# Dancing robot alarm clock and speaker

**Who and why**
- For children, teenagers and gift buyers who want one friendly thing by the bed. It wakes them, plays music from their phone and dances to it.
- Character: a small robot in headphones, with arms, two legs and an animated face.
- A gift brand sells it and has it made under contract, 50,000 a year.
- Mid-priced: cost matters at every step, but it must not feel throwaway.

**Size**
- At rest within 130 mm wide, 65 mm deep and 130 mm high.
- 350 g at most.

**Use**
- Face picture at least 55 mm wide.
- Five hours of music away from the charger, recharged within five hours from an ordinary USB-C supply (5 V).
- Keeps time when sound and dance are switched off.
- Snooze is found by a sleepy hand from above.

**Dance**
- Up to a minute at a time.
- The top of the head moves at least 8 mm to each side, at least 70 full cycles a minute.
- Drifts no more than 50 mm over the desk in one dance.

**Abuse**
- A 100 N slap on the top does no damage.
- Stands on a 10° slope, wherever the dance stops. A normal press on snooze does not tip it.
- Children will grab a moving part and lift the robot by one hand. Neither fingers nor drive may suffer.

**Surroundings**
- Dry rooms, smooth desks and bedside tables.

**Maker**
- A contract toy and small-appliance factory, with the usual circle of metal, wire, casting, plastics, textile, foam, printing and electronics suppliers.

The designer's answer:

## What the brief comes down to

Three demands shape the robot: it must dance visibly without walking off the desk, survive a slap, and fit a screen, a speaker and five hours of energy into a small head.

- **Weight:** I allow 310 g, or 3.0 N. Most of it sits in the head, so the centre of mass is high, at an estimated 66 mm.
- **Slap:** 100 N downward, possibly all on one leg.
- **Energy:** music takes about 0.85 W, so five hours need 4.25 Wh.

## Dancing without stepping

| Choice | Taken | Weighed | Why the other loses |
|---|---|---|---|
| Motion | Legs slide up and down in opposition; the figure rolls on crowned soles | Walking | Each sole ends more than 4 mm short of the middle, so neither can carry the figure alone. Soles reaching past the middle would collide |
| Leg drive | Round cam between level jaws | Round cam in a round eye, steadied by a rod 14 mm below | The sole, 31.6 mm below the rod, would swing 1.5 × 31.6 / 14 = 3.4 mm each way and drag under load |
| Reduction | Four spur stages | One worm | A 105-tooth wheel of module 0.5 is 52.5 mm across; the torso is 33 mm deep inside |
| Energy | One 18650 cell, 5.55 Wh | Three AAA NiMH cells | 3 × 1.2 V × 0.8 Ah = 2.9 Wh |

The legs stand 35.6 mm apart and move 1.5 mm up and down, half a turn out of step. That tilts the figure by atan(1.5 / 17.8) = 4.8° each way.

Flat soles would stand on their edges. Mine are curved at R80, so the contact line rolls 80 × sin 4.8° = 6.7 mm, inside the 9.5 mm half width of the rubber pad. The top moves those 6.7 mm plus 36.5 × sin 4.8° = 3.1 mm, together 9.8 mm.

## From motor to legs

A size 130 motor turns at 9,000 rpm. Four stages of 32 to 10 teeth give 105 to 1, so the crank turns at 86 rpm.

- **Needed:** with the whole weight on one leg, 3.0 N × 1.5 mm = 4.5 mN m.
- **Available:** 0.7 mN m × 105 × 0.88⁴ = 44 mN m.
- **Limited to:** about 23 mN m by a greased spring clutch in the last gear, and about 40 mN m should it run dry. These are estimates to be tested.

The clutch is there for the child who holds a leg. At mid stroke it lets the leg push with 23 / 1.5 = 15 N, or 40 / 1.5 = 27 N when dry. Near the ends of the stroke the force can be higher, but the leg hardly moves there. The spring, of 0.6 mm wire, gives 1.54 N/mm × 3.05 mm = 4.7 N on six 30° ramps at a mean radius of 3.9 mm. Without any friction that already holds 4.7 × 3.9 × tan 30° = 11 mN m, more than twice what the weight asks. A spring of 8.3 N would hold about 70 mN m when dry, and a held leg would push with 47 N.

Both eccentrics are one and the same piece. The hexagon shaft has one corner milled off at each end, on opposite sides, so they only go on half a turn apart. A small switch over the left leg changes at mid stroke. The controller uses it to park the figure upright and to stop a blocked motor.

The gearbox stands in the torso and reaches up into the head, where the motor lies opposite the speaker. Neck, arms and ankles are fixed, and no cable crosses a moving joint.

## Where a slap goes

The snooze bar closes its switches after 0.25 mm. After 0.6 mm its five feet land on the head's roof, before the switches' soft plungers are home at 0.8 mm. The feet then bear about 100 / (5 × 1.1 × 3.3) = 5.5 MPa.

From the roof the load runs down the shells. In front, a tongue in the front shell lands on a ledge of the gearbox; behind, the cell's cradle ribs land on the torso's flange. The arms' shoulders, 0.1 mm under the head, take a share too. The torso hangs on the gearbox by two screws, which pass its part on. Gearbox, eccentrics, legs, shoes and soles carry the load to the desk. With all 100 N on one leg, the eccentric's 6 mm journal sees 3 MPa on average in its bore (100 / (6 × 5.4)), more at the outer edge, and about 10 MPa in bending.

## A head that opens at one seam

The head is two shells meeting in an upright plane. The openings for ear cups, headband bosses, switches and torso all start at that seam, as notches in one shell or both. So both shells leave their moulds without slides, and closing the head traps ears and torso by their flanges.

The screen shows 66 x 42 mm. The 40 mm speaker plays through a grille at the back, beside the USB-C socket and the power switch. Foam gaskets seal both screen and speaker.

## Materials and processes at 50,000 a year

| Pieces | Material | Process | What it asks of the shape |
|---|---|---|---|
| Shells, band, bar, keys, ears, torso, arms, shoes, soles, carrier, knob | ABS | Injection moulding | 1° draft, 0.5° on ribs, cored bosses |
| Window | Acrylic, smoked | Injection moulding | Recess that hides its gate |
| Gears, gearbox halves, legs | Acetal | Injection moulding | Gates sunk or off running faces; one slide per leg |
| Eccentrics, clutch hub | Nylon | Injection moulding | A different plastic from the acetal they slide on |
| Crank shaft | Free-cutting steel | Sawn hexagon bar, grooved and milled | Constant section |
| Clutch spring | Spring steel | Coiled | Closed ends |
| Gaskets, cell pads, sole pads | Foam, rubber | Die cutting | Flat outlines |
| Three circuit boards | FR4 | Etched, placed, reflowed | Sockets reachable during assembly |

Bought in: motor, cell, speaker, screen, switches, connectors, steel pins, clips, washer and 31 tapping screws.

## Wiring and the clock that never stops

Five plugged harnesses and the screen's flat tail join the parts. The slide switch cuts motor, amplifier, radio and screen. The clock is fed from the cell ahead of that switch, so it runs on. The power and speaker leads are about 120 mm long, so the rear cover can lie beside the head while they are plugged in.

## Building and opening it

1. Stack the clutch on its shaft, set it with the first eccentric and the gears into the gearbox and close it, then add the second eccentric, guide rod and legs.
2. Drop arms and drive into the torso; screw on shoes and soles. One screw holds sole, shoe and leg together at each heel.
3. Glue the window into the front shell, lay the shell on its face and fit gasket, screen, carrier, main board, torso, ears and headband.
4. Fit speaker, rear board and cell to the rear cover, plug in two leads and close it with four screws.

The same four screws give access to the cell.

## Check against the brief

| Target | Verdict |
|---|---|
| 130 x 65 x 130 mm at rest | Met: 118 x 55 x 117 mm |
| 350 g | Met: about 310 g |
| Picture 55 mm wide | Met: 66 mm |
| Five hours of music | To be tested: 5.55 / 0.85 = 6.5 h from the whole 1.5 Ah cell, but the controller shuts down at 3.4 V to keep charge for the clock. Five hours take 4.25 / 5.55 = 77% of the cell and leave 1.5 h for reserve and ageing together; runs down to 3.4 V with new and worn cells must show how long that lasts. A 1.2 Ah cell, with 4.44 / 0.85 = 5.2 h, would leave only 0.2 h |
| Charge in five hours | To be tested: 1.5 Ah / 0.4 A = 3.8 h plus the taper |
| Keeps time when switched off | Met: the clock takes 1 µA, or 0.7 mAh a month, but the screen goes dark and no alarm sounds until it is switched on again |
| Snooze found from above | To be tested: the bar is 46 mm long and stands 1.2 mm proud, but three small keys in front of it stand as high |
| 8 mm each way, 70 cycles a minute | Met: 9.8 mm; 86 cycles at 3.7 V, and about 86 × 3.4 / 3.7 = 79 just before the controller shuts down |
| Drift of 50 mm per dance | To be tested: 10 mm estimated, up to 40 where the pads grip badly |
| Slap of 100 N | To be tested, above all the notched roof and the front shell's tongue, which sees about 34 MPa if it takes the whole load |
| 10° slope | To be tested: about 12° estimated at the worst crank position |
| Normal snooze press | Missed when the hand leans: the two switches close at 3.2 N in all, well below what tips the figure by a straight press, but a sleepy hand rarely presses straight |
| Grabbed leg, lifted by a hand | Not yet safe for fingers: the gap under the torso closes from 9.5 to 6.5 mm over the toe and from 12.2 to 9.2 mm over the heel, with 15 N or more behind it. Shoe or torso must be reshaped so that no finger is squeezed there. Drive and arms: to be tested |
| Cost | Not costed: parts, moulds and assembly have still to be priced at 50,000 a year |

Weak spots, all of them still open:

- The ends of the snooze bar lie 5 mm outside the soles' centre lines, so a straight press there tips the upright figure at about 3.0 × 17.8 / 5.1 = 10 N, and at full tilt about 7 N will do. Each sole must stand 5 mm further out, under the bar's ends, with a longer stroke to keep the sway; at full tilt it then takes 3.0 × 22.8 / (22.9 + 9.8 - 22.8 - 6.7) = 21 N.
- A hard press that leans well to the rear can tip it too. So can a mere 3.2 N at 20°: 3.2 × (117 × sin 20° - 13 × cos 20°) = 89 N mm, against the weight's 3.0 × 17 = 51. To the side it tips as well, with 3.2 × (117 × sin 20° - 17.8 × cos 20°) = 75 N mm against 53. The heels must reach 7 mm further back, as far as the head. With them and the wider stance the press has 3.2 × (117 × sin 20° - 20 × cos 20°) = 68 N mm to the rear and, at full tilt, 3.2 × (117 × sin 20° - 19.7 × cos 20°) = 69 to the side, each against 72: so close that trials with a leaning hand must confirm both. The new heel must also end straight across: a round one is 2 mm shorter where the sole touches at full tilt, and there 3.2 × (117 × sin 20° - 18 × cos 20°) = 74 N mm would beat 3.0 × 22 = 66.
- The clutch depends on its grease. Dry, it may hold about 40 mN m instead of 23, and a held leg then pushes with 27 N. Even without friction it holds 11 mN m, nearly twice the 3.0 × 1.9 = 5.7 mN m that the weight asks with the longer stroke. A hub that needs no grease, or a weaker spring, must bring the dry figure down before release.
- At full sway the shoe's rim clears the desk by only 0.3 mm. The new foot must carry its rim higher.

The model that follows has none of these changes, nor the one that keeps fingers safe between shoe and torso, and can't be released without them. The foot that carries the wider stance and the longer heels has still to be worked out: legs 5 mm further out would run into the channels of the arms' roots, and legs left where they are would break through the sides of shoes moved that far.

design.py (build123d, millimetres) builds the pieces and their assembly, and ends with product, the parts list, where each made piece names the folder of its shop programs. Its other words: bodies: what moves as one, the first standing still; joins: how the copies of a body hold; joints: a tree, each at 0 in the pose drawn; holds_by: the pair that keeps a setting, or hand, or load; stops: copies that meet at the end of a range; loops: pins that close a linkage; couples: gears, screws, belts and cables; followers: pushed along until they touch; rocks: how it rocks; cables: drawn only; order: each copy with the way it comes from, and how far; show: about six seconds of the product at work; along: threaded on before the wire is fixed; yearly: how many are made in a year; spec: the ratings, loads, sizes and flows of such a product; drives: what moves each axis. Part 1 of 2:

FILE: design.py
"""Dancing alarm clock and speaker robot. Its back is toward -y, its right side at +x."""

import math
from functools import cache

from build123d import *


DRAFT, RIB_DRAFT, SHUT_OFF = 1, 0.5, 2.2  # the last where the mould's halves shut on each other
SIDES = (-1, 1)
CUT = Mode.SUBTRACT

# Tapping screws and their bosses
SCREW_D, SCREW_L, SHORT_L, FLANGED_L, FLANGE_D = 2.2, 8, 6.5, 5, 7
PILOT_D, CLEAR_D, BOSS_D, WELL_D = 1.8, 2.5, 4.4, 4.7

# Head: two shells that meet at y = 0. Heights count from the head's middle.
HEAD_Z = 75.6
HEAD_W, HEAD_H, HEAD_R = 92.8, 68.6, 10.4  # at the seam
REAR_DEPTH, FRONT_DEPTH, WALL, FRONT_WALL = 26, 29, 2.4, 2.7
REAR_EDGE, FRONT_EDGE = 5, 3
REAR_IN, FRONT_IN = WALL - REAR_DEPTH, FRONT_DEPTH - FRONT_WALL  # inner faces
LIP_H, LIP_T = 1.5, 1.1
COVER_SCREWS = [(sx * 38.3, sz * 27.2) for sx in SIDES for sz in SIDES]
RECESS_D, COVER_SEAT, COVER_JOINT = 5, -19.8, -18.2
CORNER_ANGLE = 55  # from a corner boss to the nearest wall
GRILLE_AT, GRILLE_HOLE = (-22.1, 9.8), 2
GRILLE_RINGS = [(2.6, 4), (6.2, 10), (9.8, 16), (13.4, 24), (17, 29)]  # radius, holes
PORT_AT, PORT = (35.2, 11.5), (3.9, 9.6, 1.6)
PINHOLE_AT, PINHOLE_D = (35.6, 3.5), 1.3
SWITCH_AT, DISH, DISH_DEPTH, KNOB_SLOT = (34.1, -6.3), (9.2, 11.6, 3.2), 1, (4.9, 7.4, 1.2)
DISH_BLEND = 1.2
KNOB, KNOB_TRAVEL, KNOB_PROUD = (4.4, 4.5, 1), 2, 0.3
ROOF_SLOT, SWITCH_SLOT = (63, 4.9), (7.2, 14.6)  # across the seam, for the headband's bosses and for each switch
LEAD_IN = 0.6  # where pieces meet out of sight

# Display
WINDOW, WINDOW_T = (82, 60, 4), 1.2
VIEW = (66, 42, 1)
LCD_W, LCD_H, LCD_T = 72, 48, 2.6
FOAM_T, FOAM_SQUEEZED = 2, 1.4
LCD_BACK = FRONT_IN - FOAM_SQUEEZED - LCD_T
CARRIER_WALL, CARRIER_FLOOR, LUG_W, LUG_Y, BOSS_Y = 1.2, 21.2, 4.5, 18.5, 19.7
GUIDE_T, GUIDE_L, GUIDE_X, GUIDE_LOW, GLASS_PLAY = 1.4, 2.6, 17, -12, 0.3  # ribs that set glass and carrier in the front shell
BOARD_SCREWS = [(-28, 28), (28, 28), (-40, 7.5), (40, 7.5)]
TORSO_SCREWS = [(-28, -27.9), (28, -27.9)]

# Speaker and cell
SPEAKER_D, SPEAKER_RIM, SPEAKER_DEPTH, SPEAKER_SEAT = 40, 3, 18, -22.7
SPEAKER_Y = SPEAKER_SEAT + FOAM_SQUEEZED
SPEAKER_PITCH_R, SPEAKER_LEAN = 22.5, math.radians(51)  # the screws' flanges lap the rim
SPEAKER_SCREWS = [(GRILLE_AT[0] + s * SPEAKER_PITCH_R * math.cos(SPEAKER_LEAN), GRILLE_AT[1] + s * SPEAKER_PITCH_R * math.sin(SPEAKER_LEAN)) for s in SIDES]
CELL_D, CELL_L, CELL_AT = 18.4, 68, (-13.7, -20.7)  # 18650 with its protection board
CRADLE_D, CRADLE_L = 19, 69
CRADLE_RIBS, CELL_PADS, CELL_PAD, TAPE_T = (-29, -3, 23), (-16, 10), (20, 10, 1), 0.8
POWER_CLIP, SPEAKER_CLIP, WIRE_Y = (20, 10), (3, 1), -17  # forks that hold the leads, and the lowest wire in them

# Boards, and the series, poles, place and turn of each socket on its board
BOARD_T = 1.2
MAIN_X, MAIN_Z, MAIN_EAR, MAIN_CORNER = 34.5, (1.5, 31), 3, 1
REAR_BOARD_X, REAR_BOARD_Z, REAR_BOARD_Y = 38.1, (-13.6, 18.6), (-22.3, -1)
TONGUE_Y, TONGUE_W, SHOULDER_Y = -24.8, 11, -12
REAR_BOARD_SCREWS, SHOULDER_H = [(37.5, 21), (39.3, -15.7)], 1.6
KEY_BOARD, KEY_BOARD_TOP, KEY_SCREWS = (62, 17, 1.5), 31.6, [(-27.5, 0), (27.5, 0)]
PLUG_SERIES = {"PH": (2, 3.9, 4.5, 6, 1), "PicoBlade": (1.25, 3, 3.2, 4.2, 0.8)}  # pitch, ends, width, height, wire
PH_WIRE, FINE_WIRE = PLUG_SERIES["PH"][4], PLUG_SERIES["PicoBlade"][4]
POWER_IN = ("PH", 5, (20, 18), 90)
MOTOR_OUT = ("PH", 4, (30, 18), 90)
SPEAKER_OUT = ("PicoBlade", 2, (-31, 14), 90)
KEYS_IN = ("PicoBlade", 3, (-20, 18.5), 0)
POWER_OUT = ("PH", 5, (4.8, 9.9), 90)
CELL_IN = ("PH", 3, (4.8, -6.6), 90)
KEYS_OUT = ("PicoBlade", 3, (-20, 0), 0)
DISPLAY_SOCKET_AT = (-24, 6.5)
USB_L, USB_MOUTH, SLIDE_FACE = 6.8, -25.9, -20.9

# Headband, keys and ear cups
BAND_W, BAND_D, BAND_R, BAND_Z, BAND_WALL = 99.7, 18.3, 6, (9.8, 39.7), 1.6
BAND_IN, BAND_SEAT = BAND_Z[1] - BAND_WALL, HEAD_H / 2 - 0.05
BAR, BAR_Y, KEY_PROUD = (45.8, 4.6, 1.2), -4.5, 1.2
BAR_SWITCHES = [(-12, BAR_Y), (12, BAR_Y)]
KEY, KEYS = (11.4, 4.2, 1.2), [(x, 4.7) for x in (-17, 0, 17)]
TACT_W, TACT_BODY, TACT_H = 4.5, 3, 3.8
# A switch closes after 0.25, the cap's feet land on the roof after 0.6, and the soft plunger would only be home after 0.8
TACT_CLICK, KEY_TRAVEL, TACT_TRAVEL = 0.25, 0.6, 0.8
KEY_PLAY, KEY_FOOT, CAP_WALL = 0.15, 4.5, 1.2  # over the caps' flanges; from a switch to the foot on each side
EAR_R, EAR_X, EAR_WALL, EAR_FLAT = 13.6, 45.5, WALL, 9.4
EAR_FLANGE_R, EAR_FLANGE_X = 15.2, (42.4, 43.65)
EAR_SEAT_Y, EAR_SEAT_W, EAR_SEAT_TAPER = 10.2, 8.6, 15  # at the tips of the side walls' tongues under each dome
EAR_SEAT_BLEND, EAR_SEAT_PLAY = 1, 0.8  # at the tongues' roots, and round them in the cups

# Torso and arms. Heights count from the floor.
TORSO_W, TORSO_Z, TORSO_R, TORSO_EDGE = 61.8, (23.3, 45.3), 4.5, 1.2
TORSO_D, TORSO_WALL, TORSO_FLANGE = 37, 2, (1.6, 1.2)
TORSO_FLOOR = TORSO_Z[0] + TORSO_WALL
TAB_T, CHANNEL_X, FIN_X = 1.5, 25.3, 22
HAND_AT, HAND_R, HAND_HOLE, HAND_SEAT = (46.5, 27.6), 8.35, 4.5, -2
ARM_R, ARM_WALL = 3.2, 2
ARM_LINE = [(43, 30.6), (36.2, 33.1), (29.5, 37.2)]
ROOT_X, ROOT_BOTTOM, ROOT_W = (26.9, 28.6, 30.6), 32.1, 10

# Legs and shoes
LEG_X, LEG_Y, LEG, LEG_Z, LEG_WALL = 17.8, -5, (10, 13, 3.5), (7.8, 27.1), 1.5
HEEL_R, HEEL_TOP_R, HEEL_H, TOE_R, TOE_Y = 12.5, 10.9, 12.6, 13.7, 16.6
RIM_Z, TOE_Z, BEAD_R, BEAD_Z, BEAD_BLEND, SHOE_WALL = 1.3, 1.6, 1.5, 2.3, 1.5, 2
SOLE_CROWN = 80  # the soles are curved from side to side, so that they roll on the desk as the figure sways
PAD_T, PAD_W, SOLE_TOP, SOLE_POST, SOLE_SEAT = 0.5, 19, 2.8, 6.5, 5.1

# Drive, with places in the gearbox as (y, z) from the crank shaft
CRANK_Y, CRANK_Z, GUIDE_DROP = 4, 45.6, 14
MODULE, PINION_TEETH, WHEEL_TEETH, SHIFT, BACKLASH = 0.5, 10, 32, 0.3, 0.1
STAGE = WHEEL_TEETH / PINION_TEETH
CENTRES = MODULE * (PINION_TEETH + WHEEL_TEETH) / 2
OUTPUT_CENTRES = CENTRES - 0.08  # the tooth force takes up the play of gear, hub and journals, and opens this mesh by 0.2
LEAN_A, LEAN_B, LEAN_MOTOR = 11, -11, 20  # of the lines of centres, from upright


def step(start, lean, centres=CENTRES):
    return (start[0] + centres * math.sin(math.radians(lean)), start[1] + centres * math.cos(math.radians(lean)))


SHAFT_AT, GUIDE_AT = (0, 0), (0, -GUIDE_DROP)
PIN_A = step(SHAFT_AT, LEAN_A, OUTPUT_CENTRES)  # carries the first and the third gear
PIN_B = step(PIN_A, LEAN_B)
MOTOR_AT = step(PIN_A, LEAN_MOTOR)
MOTOR_SCREW = (MOTOR_AT[0], MOTOR_AT[1] + 12.5)
CASE_X, CASE_IN, CASE_WALL, GEAR_ROOM = 12, 10.5, 1.3, 10.1
CASE_SCREWS, CASE_SEAT, CASE_JOINT = [(-5.3, -15.2), (5.3, -15.2), (-2, 33)], -2.6, -1
CASE_CORNER = 3.6
MOUNT_X, MOUNT_Y, MOUNT_Z = 6.5, -13.8, (-9, -7)
LEDGE_X, LEDGE_Y, LEDGE_Z, TONGUE_Z = 11, 18, (-0.25, 1.9), (2.1, 4.3)  # the case's front lies between torso and front shell
PIN_D, PIN_L, PIN_END, ROD_L = 2, 22, 11.8, 50
GEAR_PLAY, SLEEVE_PLAY, JOURNAL_PLAY, SLOT_PLAY, CRANK_FLOAT = 0.08, 0.1, 0.12, 0.2, 0.3
PIN_PLAY, ROD_PLAY = 0.02, 0.1
MOTOR_D, MOTOR_FLATS, MOTOR_L, MOTOR_FACE = 20, 15, 25, 13
MOTOR_BOSS, MOTOR_BOSS_L, PINION_ROOM, TOOTH_LEAD = 6.15, 1.6, 7.5, 0.3
MOTOR_TAGS, SHAFT_FLAT, PINION_PRESS = [(-6, -4), (-6, 4)], 1.7, 0.02
WHEEL_W, PINION_W, GEAR_HUB_D, COLLAR_D, END_FLOAT = 2, 4.3, 3.8, 6.4, 0.2
GATE_POCKET = 0.4
GEAR_1, GEAR_2, GEAR_3 = (4.2, 7.6, 10.3), (1.2, 4.5, 10.3), (-4.7, 1.6, 4)  # x of the pinion's end, the wheel and the hub's end
PINION_X, OUTPUT_X = (7.3, 10.5), (-3.6, -1.1)
HEX, HEX_PRESS, HEX_PLAY, SHAFT_L = 3, 0.06, 0.05, 31
KEY_FLAT = 1  # from the axis; one corner is milled off at each end, on opposite sides, so that the eccentrics only go on half a turn apart
CLIP_D, CLIP_T, GROOVE_D, GROOVE_W = 6, 0.6, 2.3, 0.7  # DIN 6799
# The greased clutch holds the drive's rated torque, and lets go at about 23 mN m when a leg is held; dry, it lets go at the drive's peak of about 40.
SLEEVE_D, CLUTCH_D, CLUTCH_T, DOGS, DOG_H, DOG_ANGLE = 5.6, 10, 1.7, 6, 0.6, 30
SPRING_D, SPRING_WIRE, SPRING_FREE, SPRING_COILS = 7.6, 0.6, 8.05, 2.5  # 4.7 N as fitted
JOURNAL_D, JOURNAL_X, WASHER_T = 6, 10.2, 0.8
CLIPS_X = (0.2 - JOURNAL_X, OUTPUT_X[1] + CLUTCH_T - CLIP_T)
GROOVES_X = (CLIPS_X[0], CLIPS_X[1] + CLIP_T - GROOVE_W)
SPRING_X = CLIPS_X[0] + CLIP_T + WASHER_T
THROW, LIFT_CAM_D, STUB_D = 1.5, 9.2, 5
YOKE_X, PLATE_X, CAM_END = 16.7, (19.3, 21.7), 21.9
BOSS_END, ROD_BOSS_END = YOKE_X - 0.1 - CRANK_FLOAT, YOKE_X - 0.2
SLOT_L, JAW = 2 * THROW + 0.8, (6, 1.8)  # straight length of the legs' upright slots; the jaws on the lift cam
LEG_TOP = (LIFT_CAM_D + SLOT_PLAY) / 2 + JAW[1]
SWAY = math.degrees(math.atan(THROW / LEG_X))  # each way
# The home switch stands over the left leg, and changes as the leg passes mid stroke, where the figure is upright
HOME, HOME_X, HOME_Z = (4.4, 8, 6), -18.5, LEG_TOP + THROW + 0.6
HOME_LUG, HOME_PRESSED, HOME_TRAVEL = HOME[2] + 2.8, 0.7, 2.5


# Outlines and features that many pieces share

FRAMES = {"X": (Plane.YZ, 1), "Y": (Plane.XZ, -1), "Z": (Plane.XY, 1)}


def oblong(width, height, radius=0, at=(0, 0), turn=0):
    with BuildSketch() as outline:
        with Locations(at):
            if radius:
                RectangleRounded(width, height, radius, rotation=turn)
            else:
                Rectangle(width, height, rotation=turn)
    return outline.sketch


def between(u0, u1, v0, v1, radius=0):
    return oblong(abs(u1 - u0), abs(v1 - v0), radius, ((u0 + u1) / 2, (v0 + v1) / 2))


def discs(diameter, *places):
    with BuildSketch() as outline:
        with Locations(*places or [(0, 0)]):
            Circle(diameter / 2)
    return outline.sketch


def slot(length, width, at=(0, 0), turn=0):
    with BuildSketch() as outline:
        with Locations(at):
            SlotCenterToCenter(length, width, rotation=turn)
    return outline.sketch


def polygon(*corners):
    with BuildSketch() as outline:
        Polygon(*corners, align=None)
    return outline.sketch


def hexagon(flats, keyed=False):
    """With a corner on +x, which a keyed one lacks."""
    with BuildSketch() as outline:
        RegularPolygon(flats / 2, 6, major_radius=False)
        if keyed:
            with Locations((KEY_FLAT + (flats - HEX) / 2, 0)):
                Rectangle(flats, 2 * flats, align=(Align.MIN, Align.CENTER), mode=CUT)
    return outline.sketch


def belt(circles, inset=0):
    """The outline round circles (u, v, radius), which are listed anticlockwise."""
    rounds = [(Vector(u, v), r - inset) for u, v, r in circles]
    pairs = list(zip(rounds, rounds[1:] + rounds[:1]))
    outward = [(b - a).normalized().rotate(Axis.Z, -math.degrees(math.acos((ra - rb) / (b - a).length))) for (a, ra), (b, rb) in pairs]
    with BuildSketch() as outline:
        with BuildLine():
            for ((a, ra), (b, rb)), this, following in zip(pairs, outward, outward[1:] + outward[:1]):
                Line(a + this * ra, b + this * rb)
                ThreePointArc(b + this * rb, b + (this + following).normalized() * rb, b + following * rb)
        make_face()
    return outline.sketch


def pull(outline, axis, start, end, draft=0, mode=Mode.ADD):
    """Extrudes an outline along an axis from start to end, narrowing by the draft."""
    plane, sign = FRAMES[axis]
    way = math.copysign(1, sign * (end - start))
    bodies = extrude(outline, amount=abs(end - start), dir=(0, 0, way), mode=Mode.PRIVATE).solids()
    if draft:
        bodies = [b.draft(b.faces().filter_by(Plane.XY, reverse=True), Plane((0, 0, 0), z_dir=(0, 0, way)), draft) for b in bodies]
    add([b.moved(plane.offset(sign * start).location) for b in bodies], mode=mode)


def posts(diameter, places, axis, root, tip, draft=RIB_DRAFT, mode=Mode.ADD):
    """Round bosses or cored holes that have this diameter at their tip."""
    pull(discs(diameter + 2 * abs(tip - root) * math.tan(math.radians(draft)), *places), axis, root, tip, draft, mode)


def pilot_holes(places, axis, mouth, floor):
    """Holes for tapping screws, with a lead-in."""
    pull(discs(PILOT_D, *places), axis, mouth, floor, RIB_DRAFT, CUT)
    pull(discs(SCREW_D + 0.1, *places), axis, mouth, mouth + math.copysign(0.35, floor - mouth), 45, CUT)


def rounded_block(width, depth, bottom, top, rounded_end, corner, edge=0):
    """A drafted block that narrows toward its rounded end, with its front and rear edges broken."""
    with BuildPart() as block:
        pull(oblong(width, depth), "Z", *((bottom, top) if rounded_end > 0 else (top, bottom)), DRAFT)
        fillet(block.edges().filter_by(Axis.Y).group_by(Axis.Z)[-1 if rounded_end > 0 else 0], corner)
        if edge:
            rim = block.faces().sort_by(Axis.Z)[0 if rounded_end > 0 else -1].edges()
            ends = block.faces().sort_by(Axis.Y)
            fillet([e for face in (ends[0], ends[-1]) for e in face.edges() if e not in rim], edge)
    return block.part


# Head

def head_outline(inset=0):
    return oblong(HEAD_W - 2 * inset, HEAD_H - 2 * inset, HEAD_R - inset)


@cache
def head_half(side, inset=0):
    """The rear (-1) or front (1) half of the head as a solid, drawn in by inset."""
    depth = REAR_DEPTH - inset if side < 0 else FRONT_DEPTH - inset * FRONT_WALL / WALL
    with BuildPart() as half:
        pull(head_outline(inset), "Y", 0, side * depth, DRAFT)
        fillet(half.faces().sort_by(Axis.Y)[0 if side < 0 else -1].edges(), (REAR_EDGE if side < 0 else FRONT_EDGE) - inset)
    return half.part


def ear_seat(side, play=0):
    """A tongue of the side wall reaches under the ear cup's dome, and takes a push or a fall on it."""
    tip, root = EAR_SEAT_Y - play, EAR_FLANGE_R + 1
    narrow = EAR_SEAT_W / 2 + play
    wide = narrow + (root - tip) * math.tan(math.radians(EAR_SEAT_TAPER))
    return polygon(*[(side * y, side * z) for y, z in ((tip, -narrow), (root, -wide), (root, wide), (tip, narrow))])


@cache
def seam_notches(side, reach=3):
    """Openings at the seam for the ear cups, the key board's switches and the torso."""
    slope, roof, edge = math.tan(math.radians(SHUT_OFF)), HEAD_H / 2 - WALL, ROOF_SLOT[1] / 2
    switches = [(1, x, *SWITCH_SLOT) for x, _ in (BAR_SWITCHES if side < 0 else KEYS)]
    with BuildPart() as notches:
        # The flat top of these holes keeps the ear cups from turning
        with BuildSketch(mode=Mode.PRIVATE) as ear_hole:
            add(slot(8, 2 * EAR_R + 0.3, (-4 * side, 0)))
            add(polygon(*[(side * y, EAR_FLAT + 0.3 + (EAR_FLAT - y) * slope) for y in (-2 * EAR_R, EAR_R)], (side * EAR_R, 2 * EAR_R), (-side * 2 * EAR_R, 2 * EAR_R)), mode=CUT)
            add(ear_seat(side), mode=CUT)
            fillet(ear_hole.vertices().group_by(Axis.X)[0 if side < 0 else -1], EAR_SEAT_BLEND)
        for s in SIDES:
            pull(ear_hole.sketch, "X", s * (HEAD_W / 2 - WALL - 0.5), s * (HEAD_W / 2 + reach))
            # A chamfer leads each tongue under the dome
            lead_in = [(s * (HEAD_W / 2 + x), side * (EAR_SEAT_Y + y)) for x, y in ((-2 * LEAD_IN, -LEAD_IN / 2), (reach, -LEAD_IN / 2), (reach, 1.5 * LEAD_IN), (0, 1.5 * LEAD_IN))]
            pull(polygon(*lead_in), "Z", -EAR_SEAT_W / 2 - 1, EAR_SEAT_W / 2 + 1)
        for s, middle, width, depth in ((1, 0, *ROOF_SLOT), *switches, (-1, 0, TORSO_W + 0.3, TORSO_D + 0.3)):
            lean = (depth / 2 + 3) * slope
            with BuildSketch(mode=Mode.PRIVATE) as notch:
                Polygon(*[(middle + x, side * y) for x, y in ((-width / 2 - lean, -3), (width / 2 + lean, -3), (width / 2, depth / 2), (-width / 2, depth / 2))][::side], align=None)
                fillet(notch.vertices().group_by(Axis.Y)[0 if side < 0 else -1], 0.5 if s > 0 else 1)
            pull(notch.sketch, "Z", s * (roof - 0.5), s * (HEAD_H / 2 + reach))
        # A ramp leads the key board under the roof
        ramp = polygon((side * (edge - 1), roof + 1.5 * LEAD_IN), (side * (edge + 3), roof - LEAD_IN / 2), (side * (edge - 1), roof - LEAD_IN / 2))
        pull(ramp, "X", -KEY_BOARD[0] / 2 - 0.4, KEY_BOARD[0] / 2 + 0.4)
    return notches.part


def corner_webs(width):
    """Bars from the four corner bosses into the wall."""
    with BuildSketch() as webs:
        for x, z in COVER_SCREWS:
            angle = math.degrees(math.atan2(math.copysign(math.sin(math.radians(CORNER_ANGLE)), z), math.copysign(math.cos(math.radians(CORNER_ANGLE)), x)))
            with Locations((x, z)):
                Rectangle(6, width, rotation=angle, align=(Align.MIN, Align.CENTER))
    return webs.sketch


def wire_clip(at, gap):
    """A fork into which leads are pressed, two abreast."""
    tip = WIRE_Y + 4
    pull(oblong(1.3, gap + 3.4, at=at), "Y", REAR_IN - 1, tip, RIB_DRAFT)
    pull(oblong(3, gap + 0.1, at=at), "Y", tip, WIRE_Y - 0.7, RIB_DRAFT, CUT)
    pull(oblong(3, gap + 2 * LEAD_IN, at=at), "Y", tip, tip - LEAD_IN, 45, CUT)


def make_rear_cover():
    root, jaw_y, jaw_z = REAR_IN - 1, 0.4 - TORSO_D / 2, TORSO_Z[1] - HEAD_Z + 0.15
    with BuildPart() as cover:
        # Cradle ribs for the cell; their lower jaws hook over the torso's flange
        for x in CRADLE_RIBS:
            pull(oblong(1.4, 27, at=(x, CELL_AT[1] - 1.5)), "Y", root, CELL_AT[0], RIB_DRAFT)
        pull(discs(CRADLE_D, CELL_AT), "X", -CELL_L / 2, CELL_L / 2, mode=CUT)
        pull(between(jaw_y, 0, -HEAD_H, CELL_AT[1]), "X", -CELL_L / 2, CELL_L / 2, mode=CUT)
        pull(between(-TORSO_D / 2 - TORSO_FLANGE[0] - 0.2, 0, -HEAD_H, jaw_z), "X", -CELL_L / 2, CELL_L / 2, mode=CUT)
        pull(polygon((jaw_y - 1.5 * LEAD_IN, jaw_z), (jaw_y, jaw_z), (jaw_y, jaw_z + LEAD_IN)), "X", -CELL_L / 2, CELL_L / 2, mode=CUT)
        # End stops for the cell, which also keep it off the rear board's screw
        for s in SIDES:
            pull(between(s * (CRADLE_L / 2 - 0.1), s * (CRADLE_L / 2 + 1.2), -24, -13), "Y", root, CELL_AT[0] + 4, RIB_DRAFT)
        # Speaker seat, with two ribs and two bosses that centre the rim
        with BuildSketch(mode=Mode.PRIVATE) as stops:
            with Locations(GRILLE_AT), PolarLocations(SPEAKER_D / 2 + 0.5, 2, start_angle=-70, angular_range=120):
                Rectangle(3.5, 1.4)
        pull(stops.sketch, "Y", root, SPEAKER_Y + SPEAKER_RIM - 0.5, DRAFT)
        posts(SPEAKER_D, [GRILLE_AT], "Y", root, SPEAKER_SEAT, DRAFT)
        posts(BOSS_D, SPEAKER_SCREWS, "Y", root, SPEAKER_Y + SPEAKER_RIM)
        # Corner bosses, each with a socket for the front shell's post
        posts(RECESS_D + 2, COVER_SCREWS, "Y", root, COVER_JOINT + 1)
        pull(corner_webs(5), "Y", root, COVER_JOINT, RIB_DRAFT)
        posts(SPEAKER_D + 0.3, [GRILLE_AT], "Y", 0, SPEAKER_SEAT, DRAFT, CUT)
        posts(SPEAKER_D - 3, [GRILLE_AT], "Y", SPEAKER_SEAT, root - 1, DRAFT, CUT)
        # Rails for the rear board, and bosses for the two screws that bear on its shoulders
        board_x, (upper, lower) = REAR_BOARD_X - BOARD_T / 2, REAR_BOARD_SCREWS
        for span in ((lower[1], REAR_BOARD_Z[0] + 1.1), (REAR_BOARD_Z[1] - 1.1, upper[1])):
            pull(between(board_x - 2, board_x + 2, *span), "Y", root, SHOULDER_Y - 0.2, RIB_DRAFT)
        posts(BOSS_D, REAR_BOARD_SCREWS, "Y", root, SHOULDER_Y - 0.2)
        pull(oblong(3.4, 4, at=(upper[0] + 0.3, upper[1] + 2)), "Y", root, COVER_JOINT, RIB_DRAFT)
        pull(between(board_x - 0.85, board_x + 0.85, REAR_BOARD_Z[0] - 0.3, REAR_BOARD_Z[1] + 0.3), "Y", SHOULDER_Y + 1, REAR_BOARD_Y[0] - 0.3, RIB_DRAFT, CUT)
        wire_clip(POWER_CLIP, 2 * PH_WIRE)
        wire_clip(SPEAKER_CLIP, 2 * FINE_WIRE)
        add(head_half(-1, WALL / 2), mode=Mode.INTERSECT)
        # The shell and its lip
        with BuildPart():
            add(head_half(-1))
            pull(head_outline(WALL - LIP_T), "Y", 0, LIP_H, DRAFT)
            add(head_half(-1, WALL), mode=CUT)
            pull(head_outline(WALL), "Y", 0, LIP_H, mode=CUT)
            add(seam_notches(-1), mode=CUT)
        # Screw recesses
        posts(RECESS_D - 0.1, COVER_SCREWS, "Y", -REAR_DEPTH, COVER_SEAT, mode=CUT)
        pull(discs(CLEAR_D, *COVER_SCREWS), "Y", COVER_SEAT, COVER_JOINT, mode=CUT)
        posts(BOSS_D + 0.25, COVER_SCREWS, "Y", COVER_JOINT + 1, COVER_JOINT, 15, CUT)
        pilot_holes(SPEAKER_SCREWS, "Y", SPEAKER_Y + SPEAKER_RIM, REAR_IN - 0.4)
        pilot_holes(REAR_BOARD_SCREWS, "Y", SHOULDER_Y - 0.2, REAR_IN)
        # Grille, USB-C opening, charge lamp's pinhole and switch dish
        with BuildSketch(mode=Mode.PRIVATE) as grille:
            with Locations(GRILLE_AT):
                for radius, count in GRILLE_RINGS:
                    with PolarLocations(radius, count, start_angle=-90):
                        Circle(GRILLE_HOLE / 2)
        pull(grille.sketch, "Y", -REAR_DEPTH, REAR_IN, mode=CUT)
        pull(oblong(*PORT, PORT_AT), "Y", -REAR_DEPTH, REAR_IN, mode=CUT)
        pull(oblong(BOARD_T + 0.3, TONGUE_W + 0.3, at=(board_x, PORT_AT[1])), "Y", REAR_IN, TONGUE_Y, mode=CUT)
        pull(discs(PINHOLE_D, PINHOLE_AT), "Y", -REAR_DEPTH, REAR_IN, mode=CUT)
        pull(oblong(*DISH, SWITCH_AT), "Y", -REAR_DEPTH, DISH_DEPTH - REAR_DEPTH, 52, CUT)
        dish = cover.edges().filter_by(lambda edge: math.dist((edge.center().X, edge.center().Z), SWITCH_AT) < DISH[1] / 2 + 0.5)
        fillet(dish.group_by(Axis.Y)[0], DISH_BLEND)
        pull(oblong(*KNOB_SLOT, SWITCH_AT), "Y", -REAR_DEPTH, REAR_IN, mode=CUT)
    return cover.part


POST_CORE_D, POST_CORE_Y = 2.6, 0  # the corner posts are cored from under the window


def display_guides(thickness, more=0):
    """Six ribs round the glass."""
    x, z = ((size + GLASS_PLAY + GUIDE_L) / 2 for size in (LCD_W, LCD_H))
    with BuildSketch() as ribs:
        with GridLocations(2 * GUIDE_X, 2 * z, 2, 2):
            Rectangle(thickness, GUIDE_L + more)
        with Locations((-x, GUIDE_LOW), (x, GUIDE_LOW)):
            Rectangle(GUIDE_L + more, thickness)
    return ribs.sketch


def make_front_shell():
    root, guide_tip = FRONT_IN + 0.5, LCD_BACK + 0.4
    with BuildPart() as shell:
        pull(display_guides(GUIDE_T), "Y", root, guide_tip, RIB_DRAFT)
        pull(oblong(LCD_W + GLASS_PLAY + 2 * LEAD_IN, LCD_H + GLASS_PLAY + 2 * LEAD_IN), "Y", guide_tip, guide_tip + LEAD_IN, 45, CUT)
        pull(corner_webs(1.5), "Y", root, 6, RIB_DRAFT)
        pull(corner_webs(4.6), "Y", root, BOSS_Y - 3, RIB_DRAFT)
        add(head_half(1, WALL / 2), mode=Mode.INTERSECT)
        with BuildPart():
            add(head_half(1))
            add(head_half(1, WALL), mode=CUT)
            pull(head_outline(WALL - LIP_T - 0.12), "Y", 0, LIP_H + 0.2, DRAFT, CUT)
            add(seam_notches(1), mode=CUT)
        posts(BOSS_D, COVER_SCREWS, "Y", root, COVER_JOINT)
        posts(BOSS_D, BOARD_SCREWS + TORSO_SCREWS, "Y", root, BOSS_Y)
        # A tongue over the gearbox's ledge hands a blow on the head to the legs
        pull(between(-LEDGE_X, LEDGE_X, *(CRANK_Z + z - HEAD_Z for z in TONGUE_Z)), "Y", root, TORSO_D / 2, RIB_DRAFT)
        pilot_holes(COVER_SCREWS, "Y", COVER_JOINT, POST_CORE_Y - 4)
        pilot_holes(BOARD_SCREWS + TORSO_SCREWS, "Y", BOSS_Y, FRONT_IN)
        pull(oblong(WINDOW[0] + 0.4, WINDOW[1] + 0.4, WINDOW[2] + 0.2), "Y", FRONT_DEPTH, FRONT_DEPTH - WINDOW_T, DRAFT, CUT)
        pull(oblong(6, 1.4, 0.5, (0, -WINDOW[1] / 2)), "Y", FRONT_DEPTH, FRONT_DEPTH - WINDOW_T, DRAFT, CUT)  # room for the window's gate
        pull(oblong(*VIEW), "Y", FRONT_DEPTH, FRONT_IN, DRAFT, CUT)
        posts(POST_CORE_D, COVER_SCREWS, "Y", FRONT_DEPTH, POST_CORE_Y, mode=CUT)
    return shell.part


def make_window():  # smoked acrylic
    with BuildPart() as window:
        pull(oblong(*WINDOW), "Z", 0, WINDOW_T, DRAFT)
    return window.part


def make_display_gasket():
    with BuildPart() as gasket:
        pull(oblong(LCD_W, LCD_H, 1), "Z", 0, FOAM_T)
        pull(oblong(LCD_W - 6, LCD_H - 6, 1), "Z", 0, FOAM_T, mode=CUT)
    return gasket.part


def make_display_carrier():
    floor, rim = CARRIER_FLOOR, FRONT_IN - 0.4
    width, height = LCD_W + 0.3, LCD_H + 0.3
    with BuildPart() as carrier:
        pull(oblong(width + 2 * CARRIER_WALL + 0.1, height + 2 * CARRIER_WALL + 0.1, CARRIER_WALL), "Y", floor, rim, DRAFT)
        # Lugs stand back from the rim, over the front shell's bosses
        for x, z in BOARD_SCREWS + TORSO_SCREWS:
            at_side = abs(x) > LCD_W / 2
            foot = (math.copysign(width / 2 + 0.6, x), z) if at_side else (x, math.copysign(height / 2 + 0.6, z))
            pull(oblong(1.4, 7, at=foot, turn=0 if at_side else 90), "Y", floor, LUG_Y)
            pull(slot(math.dist(foot, (x, z)), LUG_W, ((x + foot[0]) / 2, (z + foot[1]) / 2), 0 if at_side else 90), "Y", BOSS_Y, LUG_Y, DRAFT)
        pull(oblong(width - 0.2, height - 0.2), "Y", BOSS_Y + 0.5, LUG_Y, mode=CUT)
        pull(oblong(width + 0.1, height + 0.1), "Y", rim, LCD_BACK, DRAFT, CUT)
        pull(oblong(width + 1.1, height + 1.1), "Y", rim, rim - LEAD_IN, 45, CUT)
        # Tapered notches take the front shell's ribs, and four pointed posts the inner corners of the main board's ears
        pull(display_guides(GUIDE_T + 0.7, 2), "Y", rim, LCD_BACK, 5, CUT)
        corners = [(sx * (MAIN_X + MAIN_CORNER), BOARD_SCREWS[-1][1] + sz * (MAIN_EAR + MAIN_CORNER)) for sx in SIDES for sz in SIDES]
        posts(2 * MAIN_CORNER - 0.3, corners, "Y", floor, LUG_Y - BOARD_T)
        pull(discs(2 * MAIN_CORNER - 0.3, *corners), "Y", LUG_Y - BOARD_T, LUG_Y - BOARD_T - 1, 25)
        # The floor is open for the board's leads, the display's tail and the gearbox
        for span in ((2.5, LCD_H / 2 - 1.5), (3 - LCD_H / 2, -0.5)):
            pull(between(3 - LCD_W / 2, LCD_W / 2 - 3, *span, 1.5), "Y", LCD_BACK, floor, DRAFT, CUT)
        pull(discs(CLEAR_D, *BOARD_SCREWS, *TORSO_SCREWS), "Y", BOSS_Y, LUG_Y, mode=CUT)
    return carrier.part


def make_speaker_gasket():
    with BuildPart() as gasket:
        pull(discs(SPEAKER_D), "Z", 0, FOAM_T)
        pull(discs(SPEAKER_D - 6), "Z", 0, FOAM_T, mode=CUT)
    return gasket.part


def make_cell_pad():  # foam tape, adhesive on both sides
    with BuildPart() as pad:
        pull(oblong(*CELL_PAD), "Z", 0, TAPE_T)
    return pad.part


KNOB_FLANGE_Z, LEVER_W = (-1.2, -0.2), 2


def make_switch_knob():
    """Its z points out of the rear wall, from the wall's inner face."""
    with BuildPart() as knob:
        pull(oblong(*KNOB), "Z", KNOB_FLANGE_Z[1], WALL + KNOB_PROUD, DRAFT)
        fillet(knob.faces().sort_by(Axis.Z)[-1].edges(), 0.4)
        pull(oblong(7, 10.2, 1), "Z", *KNOB_FLANGE_Z[::-1], DRAFT)
        pull(oblong(*KNOB), "Z", KNOB_FLANGE_Z[0], REAR_IN - SLIDE_FACE + 0.4, DRAFT)
        pull(oblong(LEVER_W + 0.5, LEVER_W + 0.25), "Z", REAR_IN - SLIDE_FACE, 1.7, RIB_DRAFT, CUT)
    return knob.part


# Headband, keys and ear cups

def band_body(inset=0):
    return rounded_block(BAND_W - 2 * inset, BAND_D - 2 * inset, BAND_Z[0], BAND_Z[1] - inset, 1, BAND_R - inset, 0 if inset else 1.2)


def band_arch(depth=BAND_D + 2):
    """The room that the head takes out of the band."""
    with BuildPart() as arch:
        pull(oblong(HEAD_W + 1.4, depth), "Z", BAND_Z[0] - 1, BAND_SEAT, SHUT_OFF)
        fillet(arch.edges().filter_by(Axis.Y).group_by(Axis.Z)[-1], HEAD_R)
    return arch.part


def make_headband():
    with BuildPart() as band:
        add(band_body())
        add(band_body(BAND_WALL), mode=CUT)
        # Cross ribs, and bosses for the key board
        for s in SIDES:
            pull(oblong(1.2, BAND_D - 2.5, at=(s * 37, 0)), "Z", BAND_IN + 0.5, HEAD_H / 2 - 0.3, RIB_DRAFT)
        add(band_arch(), mode=CUT)
        posts(BOSS_D, KEY_SCREWS, "Z", BAND_IN, KEY_BOARD_TOP)
        pilot_holes(KEY_SCREWS, "Z", KEY_BOARD_TOP, BAND_IN + 0.2)
        for (length, width, radius), at in ((BAR, (0, BAR_Y)), *[(KEY, at) for at in KEYS]):
            pull(oblong(length + 0.4, width + 0.4, radius + 0.2, at), "Z", BAND_IN, BAND_Z[1], mode=CUT)
    return band.part


CAP_TOP, KEY_FLANGE_Z = BAND_WALL + KEY_PROUD, -KEY_PLAY - 1


def key_cap(outline, switches, more_feet=()):
    """Its z counts from the inside of the band's top."""
    length, width, radius = outline
    with BuildPart() as cap:
        pull(oblong(*outline), "Z", -KEY_PLAY, CAP_TOP, DRAFT)
        fillet(cap.faces().sort_by(Axis.Z)[-1].edges(), 0.6)
        pull(oblong(length + 2.2, width, radius), "Z", -KEY_PLAY, KEY_FLANGE_Z, DRAFT)
        pull(oblong(length - 2 * CAP_WALL, width - 2 * CAP_WALL, 0.3), "Z", KEY_FLANGE_Z, CAP_TOP - CAP_WALL, DRAFT, CUT)
        # A stem on each switch, between two feet that hand a blow to the head's roof
        for x in switches:
            pull(oblong(CAP_WALL, width - CAP_WALL, at=(x, 0)), "Z", CAP_TOP - 1, KEY_BOARD_TOP + TACT_H - BAND_IN, RIB_DRAFT)
        for x in [*(x + s * KEY_FOOT for x in switches for s in SIDES), *more_feet]:
            pull(oblong(CAP_WALL, width - CAP_WALL, at=(x, 0)), "Z", CAP_TOP - 1, BAND_SEAT + KEY_TRAVEL - BAND_IN, RIB_DRAFT)
    return cap.part


def make_snooze_bar():
    return key_cap(BAR, [x for x, _ in BAR_SWITCHES], more_feet=[0])


def make_key():  # down, clock and up
    return key_cap(KEY, [0])


def ear_dome(inset):
    radius = EAR_R - inset
    with BuildPart() as dome:
        with BuildSketch(Plane.XZ):
            with BuildLine():
                Polyline((0, radius), (0, EAR_FLANGE_X[0] - EAR_X), (radius + 0.05, EAR_FLANGE_X[0] - EAR_X), (radius, 0))
                RadiusArc((radius, 0), (0, radius), -radius)
            make_face()
        revolve(axis=Axis.Z)
    return dome.part


def ear_notch(reach=EAR_FLANGE_R + 1):
    """The step over which the band's end slides, with room for the vestige of the band's gate."""
    with BuildPart() as notch:
        pull(between(-EAR_FLANGE_R, EAR_FLANGE_R, EAR_FLAT, reach), "Z", EAR_FLANGE_X[0] - EAR_X, BAND_W / 2 + 0.4 - EAR_X, SHUT_OFF)
    return notch.part


def ear_slots():
    """Room for the side walls' tongues, through flange and skirt."""
    with BuildPart() as slots:
        for side in SIDES:
            pull(ear_seat(side, EAR_SEAT_PLAY), "Z", EAR_FLANGE_X[0] - EAR_X, HEAD_W / 2 - EAR_X, SHUT_OFF)
    return slots.part


def make_ear_cup():
    with BuildPart() as cup:
        add(ear_dome(0))
        pull(discs(2 * EAR_FLANGE_R), "Z", EAR_FLANGE_X[0] - EAR_X, EAR_FLANGE_X[1] - EAR_X, DRAFT)
        add(ear_dome(EAR_WALL), mode=CUT)
        add(ear_notch(), mode=CUT)
        add(ear_slots(), mode=CUT)
    return cup.part


# Torso and arms

def torso_body(inset=0):
    return rounded_block(TORSO_W - 2 * inset, TORSO_D - 2 * inset, TORSO_Z[0] + inset, TORSO_Z[1], -1, TORSO_R - inset, 0 if inset else TORSO_EDGE)


def arm_notches(reach=2):
    foot = ARM_R + 0.05
    mouth = foot + (TORSO_Z[1] - ROOT_BOTTOM) * math.tan(math.radians(SHUT_OFF))
    with BuildPart() as notches:
        for s in SIDES:
            with BuildSketch(mode=Mode.PRIVATE) as notch:
                Polygon((-foot, ROOT_BOTTOM), (foot, ROOT_BOTTOM), (mouth, TORSO_Z[1]), (-mouth, TORSO_Z[1]), align=None)
            pull(notch.sketch, "X", s * (ROOT_X[1] - 0.5), s * (TORSO_W / 2 + reach))
    return notches.part


def make_torso():
    top, root = TORSO_Z[1], TORSO_FLOOR - 0.5
    flange_w, flange_t = TORSO_FLANGE
    mounts = [(s * MOUNT_X, CRANK_Y + MOUNT_Y) for s in SIDES]
    with BuildPart() as torso:
        # Channels for the arms' roots, whose faces also keep the guide rod in
        for s in SIDES:
            pull(between(s * CHANNEL_X, s * TORSO_W / 2, -ROOT_W / 2 - 1.5, ROOT_W / 2 + 1.5), "Z", root, top - 4, RIB_DRAFT)
            pull(between(s * (ROOT_X[0] - 0.25), s * TORSO_W, -ROOT_W / 2 - 0.25, ROOT_W / 2 + 0.25), "Z", top - 3, root - 1, RIB_DRAFT, CUT)
            pull(between(s * (ROOT_X[0] - 2), s * TORSO_W, -2.8, 2.8), "Z", top - 3, root - 1, RIB_DRAFT, CUT)
        # Fins beside the legs, which keep legs and eccentrics on the shaft
        for s in SIDES:
            pull(between(s * FIN_X, s * (CHANNEL_X + 0.5), ROOT_W / 2 + 0.4, ROOT_W / 2 + 1.8), "Z", root, top - 7, RIB_DRAFT)
            pull(polygon((s * FIN_X, top - 9), (s * (FIN_X + 1), top - 7), (s * FIN_X, top - 7)), "Y", ROOT_W / 2, ROOT_W / 2 + 2, mode=CUT)
        # Bosses and ribs that seat the gearbox
        posts(BOSS_D, mounts, "Z", root, CRANK_Z + MOUNT_Z[0])
        for x, y in mounts:
            pull(between(x - 0.6, x + 0.6, -TORSO_D / 2, y), "Z", root, CRANK_Z + MOUNT_Z[0] - 1, RIB_DRAFT)
        for s in SIDES:
            pull(oblong(5, 1.3, at=(0, CRANK_Y + s * (CASE_SCREWS[1][0] + CASE_CORNER + 0.8))), "Z", root, CRANK_Z + CASE_SCREWS[1][1], RIB_DRAFT)
        add(torso_body(TORSO_WALL / 2), mode=Mode.INTERSECT)
        with BuildPart():
            add(torso_body())
            pull(oblong(TORSO_W + 2 * flange_w, TORSO_D + 2 * flange_w, 2), "Z", top, top - flange_t + 0.4, DRAFT)
            pull(oblong(TORSO_W + 2 * flange_w - 0.1, TORSO_D + 2 * flange_w - 0.1, 2), "Z", top - flange_t + 0.4, top - flange_t, 45)
            add(torso_body(TORSO_WALL), mode=CUT)
        # Forked tabs for the two screws into the front shell
        for x, z in TORSO_SCREWS:
            pull(between(x - 3, x + 3, LUG_Y - TAB_T, LUG_Y), "Z", top, HEAD_Z + z + 2.2, RIB_DRAFT)
            pull(slot(4, CLEAR_D, (x, HEAD_Z + z + 2), 90), "Y", LUG_Y - TAB_T, LUG_Y, mode=CUT)
        add(arm_notches(), mode=CUT)
        pilot_holes(mounts, "Z", CRANK_Z + MOUNT_Z[0], TORSO_FLOOR)
        for s in SIDES:
            pull(oblong(LEG[0] + 0.9, LEG[1] + 1.4, LEG[2], (s * LEG_X, LEG_Y)), "Z", TORSO_FLOOR, TORSO_Z[0], mode=CUT)
            pull(between(s * (YOKE_X - 0.5), s * (FIN_X + 0.3), LEG_Y, CRANK_Y + 1, 0.5), "Z", TORSO_FLOOR, TORSO_FLOOR - 0.7, mode=CUT)  # room for the leg's plate
    return torso.part


@cache
def arm_body(inset=0):
    """The right arm with its hand, about the hand's centre."""
    with BuildPart() as arm:
        with BuildLine(Plane.XZ) as line:
            ThreePointArc(*[(x - HAND_AT[0], z - HAND_AT[1]) for x, z in ARM_LINE])
        with BuildSketch(Plane(line.line @ 0, x_dir=(0, 1, 0), z_dir=line.line % 0)):
            Circle(ARM_R - inset)
        sweep(path=line.line)
        split(bisect_by=Plane.YZ.offset(ROOT_X[2] - HAND_AT[0] + inset))
        Sphere(HAND_R - inset, rotation=(90, 0, 0))
    return arm.part


ROOT_KEY = (ROOT_X[0] + 1.9 - HAND_AT[0], ROOT_BOTTOM + 6.5 - HAND_AT[1])  # it joins the halves against bending
HAND_JOINT = HAND_SEAT + 1.5


def arm_half(side, hand):
    """The rear (-1) or front (1) half of the left (-1) or right (1) arm."""
    inner, wall, outer = (x - HAND_AT[0] for x in ROOT_X)
    bottom, top = ROOT_BOTTOM - HAND_AT[1], TORSO_Z[1] - HAND_AT[1]
    with BuildPart() as half:
        add(arm_body())
        # The root fills the torso's notch, and its shoulder lies under the head
        pull(between(inner, wall, bottom, top), "Y", 0, side * ROOT_W / 2, RIB_DRAFT)
        pull(between(inner + 0.5, outer + 0.1, bottom, top), "Y", 0, side * ARM_R, RIB_DRAFT)
        pull(between(outer - 0.5, outer + 1.8, 10, HEAD_Z - HEAD_H / 2 - 0.1 - HAND_AT[1]), "Y", 0, side * 1.5, RIB_DRAFT)
        split(bisect_by=Plane.XZ, keep=Keep.TOP if side < 0 else Keep.BOTTOM)
        add(arm_body(ARM_WALL), mode=CUT)
        if side < 0:
            posts(HAND_HOLE + 2.2, [(0, 0)], "Y", ARM_WALL - HAND_R, 0)
            posts(HAND_HOLE - 0.1, [(0, 0)], "Y", -HAND_R, HAND_SEAT, mode=CUT)
            fillet(half.edges().filter_by(GeomType.CIRCLE).sort_by(Axis.Y)[0], 0.4)
            pull(discs(CLEAR_D), "Y", HAND_SEAT, 0, mode=CUT)
            posts(BOSS_D + 0.1, [(0, 0)], "Y", 0, HAND_JOINT, 15, CUT)
            pull(slot(7, 1.7, ROOT_KEY, 90), "Y", 0, -1.8, 3, CUT)
        else:
            posts(BOSS_D, [(0, 0)], "Y", HAND_R - ARM_WALL + 0.2, HAND_JOINT)
            pilot_holes([(0, 0)], "Y", HAND_JOINT, HAND_R - 1.6)
            pull(slot(7, 1.55, ROOT_KEY, 90), "Y", 0, -1.5, 3)
        if hand < 0:
            mirror(about=Plane.YZ, mode=Mode.REPLACE)
    return half.part


def make_left_arm_rear():
    return arm_half(-1, -1)


def make_left_arm_front():
    return arm_half(1, -1)


def make_right_arm_rear():
    return arm_half(-1, 1)


def make_right_arm_front():
    return arm_half(1, 1)


# Legs and shoes

GUIDE_Z = CRANK_Z - GUIDE_DROP
SHIN_AT, SHIN_Z = (0, LEG_Y - CRANK_Y), (LEG_Z[0] - GUIDE_Z, LEG_Z[1] - GUIDE_Z)


def leg(hand):
    """About the guide rod. Two jaws ride on the lift cam; upright slots on the rod and on the eccentric's stub keep it straight."""
    yoke, plate, face = (x - LEG_X for x in (YOKE_X, *PLATE_X))
    bottom, top = SHIN_Z
    jaw, shoulder = LEG_TOP - JAW[1] / 2, GUIDE_DROP + LEG_TOP - 2.9
    rib = [(SHIN_AT[1] + 3, top - 0.5), (0.9 - JAW[0] / 2, GUIDE_DROP - jaw)]
    with BuildPart() as part:
        pull(oblong(*LEG, SHIN_AT), "Z", bottom, top)
        chamfer(part.faces().sort_by(Axis.Z)[0].edges(), 0.3)
        fillet(part.faces().sort_by(Axis.Z)[-1].edges(), 1.2)
        # Plate, jaws, guide eye and rib
        pull(belt([(SHIN_AT[1] - 1, top, 2), (0, -SLOT_L / 2, 2.45), (4.4, 4, 1.5), (2.4, shoulder, 3), (-2.4, shoulder, 3)]), "X", plate, face, DRAFT)
        for s in SIDES:
            pull(oblong(*JAW, 0.6, (0, GUIDE_DROP + s * jaw)), "X", plate, yoke + 0.3)
            pull(oblong(*JAW, 0.6, (0, GUIDE_DROP + s * jaw)), "X", yoke + 0.3, yoke, 45)
        pull(slot(SLOT_L, 4.9, turn=90), "X", plate, yoke, DRAFT)
        pull(slot(math.dist(*rib), 1.5, (Vector(rib[0]) + Vector(rib[1])) / 2, math.degrees(math.atan2(rib[1][1] - rib[0][1], rib[1][0] - rib[0][0]))), "X", plate, yoke, DRAFT)
        pull(slot(SLOT_L, STUB_D + SLOT_PLAY, (0, GUIDE_DROP), 90), "X", plate, face, mode=CUT)
        pull(slot(SLOT_L, PIN_D + SLOT_PLAY, turn=90), "X", yoke, face, mode=CUT)
        # The shin is hollow, with a webbed boss for the shoe's screw
        with BuildPart(mode=CUT):
            pull(oblong(LEG[0] - 2 * LEG_WALL + 0.3, LEG[1] - 2 * LEG_WALL + 0.3, LEG[2] - LEG_WALL, SHIN_AT), "Z", bottom, top - 2, RIB_DRAFT)
            posts(BOSS_D, [SHIN_AT], "Z", top, bottom, mode=CUT)
            pull(oblong(LEG[0], 2.4, at=SHIN_AT), "Z", top, bottom, RIB_DRAFT, CUT)
        pilot_holes([SHIN_AT], "Z", bottom, top - 2)
        if hand < 0:
            mirror(about=Plane.YZ, mode=Mode.REPLACE)
    return part.part


def make_left_leg():
    return leg(-1)


def make_right_leg():
    return leg(1)


def shoe_bead(profile, radius):
    """Adds the bead to the profile of heel or toe, and blends it in."""
    with Locations((radius, BEAD_Z)):
        Circle(BEAD_R)
    fillet(profile.vertices().filter_by_position(Axis.Y, BEAD_Z + BEAD_R / 2, BEAD_Z + BEAD_R), BEAD_BLEND)


def shoe_body(inset=0, bead=True):
    """A heel cone and a toe dome, about the leg's axis."""
    dome = TOE_R - inset
    dome_foot = (math.sqrt(dome ** 2 - (BEAD_Z - TOE_Z) ** 2), BEAD_Z)
    with BuildPart() as body:
        with BuildSketch(Plane.XZ) as heel:
            Polygon((0, RIM_Z), (HEEL_R - inset + 0.02, RIM_Z), (HEEL_R - inset, BEAD_Z), (HEEL_TOP_R - inset, HEEL_H - inset), (0, HEEL_H - inset), align=None)
            fillet(heel.vertices().group_by(Axis.Y)[-1].sort_by(Axis.X)[-1], 2.5 - inset)
            if bead:
                shoe_bead(heel, HEEL_R)
        revolve(axis=Axis.Z)
        with BuildSketch(Plane((0, TOE_Y, 0), x_dir=(0, 1, 0), z_dir=(1, 0, 0))) as toe:
            with BuildLine():
                Polyline((0, TOE_Z + dome), (0, RIM_Z), (dome + 0.02, RIM_Z), dome_foot)
                RadiusArc(dome_foot, (0, TOE_Z + dome), -dome)
            make_face()
            if bead:
                shoe_bead(toe, TOE_R)
        revolve(axis=Axis((0, TOE_Y, 0), (0, 0, 1)))
        if bead:
            split(bisect_by=Plane.XY.offset(RIM_Z))
    return body.part


def footprint(inset):
    with BuildSketch() as outline:
        Circle(HEEL_R - inset)
        with Locations((0, TOE_Y)):
            Circle(TOE_R - inset)
        fillet(outline.vertices().filter_by_position(Axis.Y, 3, TOE_Y - 3), 1 + abs(inset))
    return outline.sketch


SOLE_SCREWS = [(0, 0), (0, TOE_Y)]

def make_shoe():
    with BuildPart() as shoe:
        add(shoe_body())
        add(shoe_body(SHOE_WALL, False), mode=CUT)
        # Rebate for the sole, socket for the leg and the toe's boss
        pull(footprint(0), "Z", RIM_Z, SOLE_TOP + 0.2, DRAFT, CUT)
        pull(oblong(LEG[0] + 2.9, LEG[1] + 2.9, LEG[2] + 1.4), "Z", HEEL_H - 1, SOLE_POST, DRAFT)
        pull(oblong(LEG[0] + 0.35, LEG[1] + 0.35, LEG[2] + 0.15), "Z", HEEL_H + 1, LEG_Z[0], DRAFT, CUT)
        pull(discs(CLEAR_D), "Z", SOLE_POST, LEG_Z[0], mode=CUT)
        posts(BOSS_D, SOLE_SCREWS[1:], "Z", TOE_Z + TOE_R - 1, SOLE_POST)
        pilot_holes(SOLE_SCREWS[1:], "Z", SOLE_POST, TOE_Z + TOE_R - 1.4)
    return shoe.part


def crowned(height, mode):
    """The cylinder that the sole follows, this high over the desk."""
    pull(discs(2 * (SOLE_CROWN - height), (0, SOLE_CROWN)), "Y", -2 * HEEL_R, TOE_Y + 2 * TOE_R, mode=mode)


def make_sole():
    with BuildPart() as sole:
        pull(footprint(0.15), "Z", SOLE_TOP, 0, DRAFT)
        crowned(PAD_T, Mode.INTERSECT)
        pull(oblong(TOE_R, 1.6, at=(0, TOE_Y + TOE_R)), "Z", 0, SOLE_TOP, mode=CUT)  # a flat keeps the gate off the shoe's rebate
        posts(WELL_D + 2.6, SOLE_SCREWS, "Z", SOLE_TOP, SOLE_POST, DRAFT)
        pull(between(-0.6, 0.6, 0, TOE_Y), "Z", SOLE_TOP, SOLE_SEAT, DRAFT)
        posts(WELL_D, SOLE_SCREWS, "Z", 0, SOLE_SEAT, DRAFT, CUT)
        pull(discs(CLEAR_D, *SOLE_SCREWS), "Z", SOLE_SEAT, SOLE_POST, mode=CUT)
    return sole.part


def sole_pad_outline():
    """It lies on the sole all round, with no free edge."""
    with BuildSketch() as outline:
        add(footprint(0.25))
        add(between(-PAD_W / 2, PAD_W / 2, -HEEL_R, TOE_Y + TOE_R - 0.9), mode=Mode.INTERSECT)
        fillet(outline.vertices(), 2)
        add(discs(WELL_D + 0.5, *SOLE_SCREWS), mode=CUT)  # for the screwdriver
    return outline.sketch


def make_sole_pad():
    with BuildPart() as pad:
        pull(sole_pad_outline(), "Z", -PAD_T, SOLE_TOP)
        crowned(0, Mode.INTERSECT)
        crowned(PAD_T, CUT)
    return pad.part


# Gearbox

def case_outline(inset=0):
    front, cell = MOTOR_AT[0] + MOTOR_FLATS / 2 - 1.1, (CELL_AT[0] - CRANK_Y, HEAD_Z + CELL_AT[1] - CRANK_Z)
    return belt([(*CASE_SCREWS[0], CASE_CORNER), (*CASE_SCREWS[1], CASE_CORNER), (front, MOTOR_AT[1] - 6.3, 3), (front, MOTOR_AT[1] + 6.3, 3),
                 (*MOTOR_SCREW, 2.8), (*CASE_SCREWS[2], CASE_CORNER), (*PIN_B, GEAR_ROOM), (*cell, -CRADLE_D / 2), (*SHAFT_AT, GEAR_ROOM)], inset)


def motor_outline(more=0, at=(0, 0)):
    with BuildSketch() as outline:
        with Locations(at):
            Circle(MOTOR_D / 2 + more)
            Rectangle(MOTOR_FLATS + 2 * more, 2 * MOTOR_D, mode=Mode.INTERSECT)
        if more > 1:
            fillet(outline.vertices(), more)
    return outline.sketch


def case_half(side):
    """What both halves share: the tub, its forked lug and front ledge, and the bosses for crank and guide rod."""
    with BuildPart() as half:
        pull(case_outline(), "X", 0, side * CASE_X, DRAFT)
        pull(between(MOUNT_Y - 3.4, -GEAR_ROOM + 1.6, *MOUNT_Z), "X", 0, side * (MOUNT_X + 3), RIB_DRAFT)
        pull(slot(6, CLEAR_D, (side * (MOUNT_X + 3), MOUNT_Y)), "Z", *MOUNT_Z, mode=CUT)
        with BuildSketch(mode=Mode.PRIVATE) as ledge:
            add(between(GEAR_ROOM, LEDGE_Y, *LEDGE_Z))
            chamfer(ledge.vertices().group_by(Axis.X)[-1].sort_by(Axis.Y)[-1], 0.8)
        pull(ledge.sketch, "X", 0, side * LEDGE_X, RIB_DRAFT)
        pull(case_outline(CASE_WALL), "X", 0, side * CASE_IN, DRAFT, CUT)
        posts(JOURNAL_D + 2.8, [SHAFT_AT], "X", side * CASE_X, side * BOSS_END, DRAFT)
        posts(PIN_D + 2.3, [GUIDE_AT], "X", side * CASE_X, side * ROD_BOSS_END, DRAFT)
        posts(JOURNAL_D + JOURNAL_PLAY, [SHAFT_AT], "X", side * CASE_IN, side * BOSS_END, mode=CUT)
        pull(discs(JOURNAL_D + JOURNAL_PLAY + 0.6), "X", side * BOSS_END, side * (BOSS_END - 0.35), 45, CUT)
    return half.part


def pin_seats(places, mouth, floor, play=PIN_PLAY):
    posts(PIN_D + play, places, "X", mouth, floor, mode=CUT)
    pull(discs(PIN_D + 0.8, *places), "X", mouth, mouth + math.copysign(0.4, floor - mouth), 45, CUT)


def make_gearbox_left():
    home_face, cheek = HOME_X + HOME[0] / 2, HOME[1] / 2 + 0.1
    with BuildPart() as half:
        add(case_half(-1))
        for at, gear in ((PIN_A, GEAR_3), (PIN_B, GEAR_2)):
            posts(PIN_D + 2.2, [at], "X", -CASE_IN, gear[0] - END_FLOAT)
            pin_seats([at], gear[0] - END_FLOAT, PIN_END - PIN_L - 0.2)
        posts(WELL_D + 1.9, CASE_SCREWS, "X", -CASE_IN, 0)
        posts(WELL_D - 0.2, CASE_SCREWS, "X", -CASE_X, CASE_SEAT, mode=CUT)
        pull(discs(CLEAR_D, *CASE_SCREWS), "X", CASE_SEAT, 0, mode=CUT)
        posts(BOSS_D + 0.05, CASE_SCREWS, "X", 0, CASE_JOINT, 5, CUT)
        pin_seats([GUIDE_AT], -ROD_BOSS_END, -CASE_IN, ROD_PLAY)
        # The home switch lies on a rib between two cheeks, and its lug on a boss
        pull(oblong(2 * cheek + 1, 1, at=(0, HOME_Z + 2)), "X", -CASE_X, home_face, RIB_DRAFT)
        for s in SIDES:
            pull(between(s * cheek, s * (cheek + 1.2), HOME_Z + 0.5, HOME_Z + 4.5), "X", -CASE_X, HOME_X, RIB_DRAFT)
        posts(BOSS_D, [(0, HOME_Z + HOME_LUG)], "X", -CASE_X, home_face)
        pilot_holes([(0, HOME_Z + HOME_LUG)], "X", home_face, 0.6 - CASE_X)
    return half.part
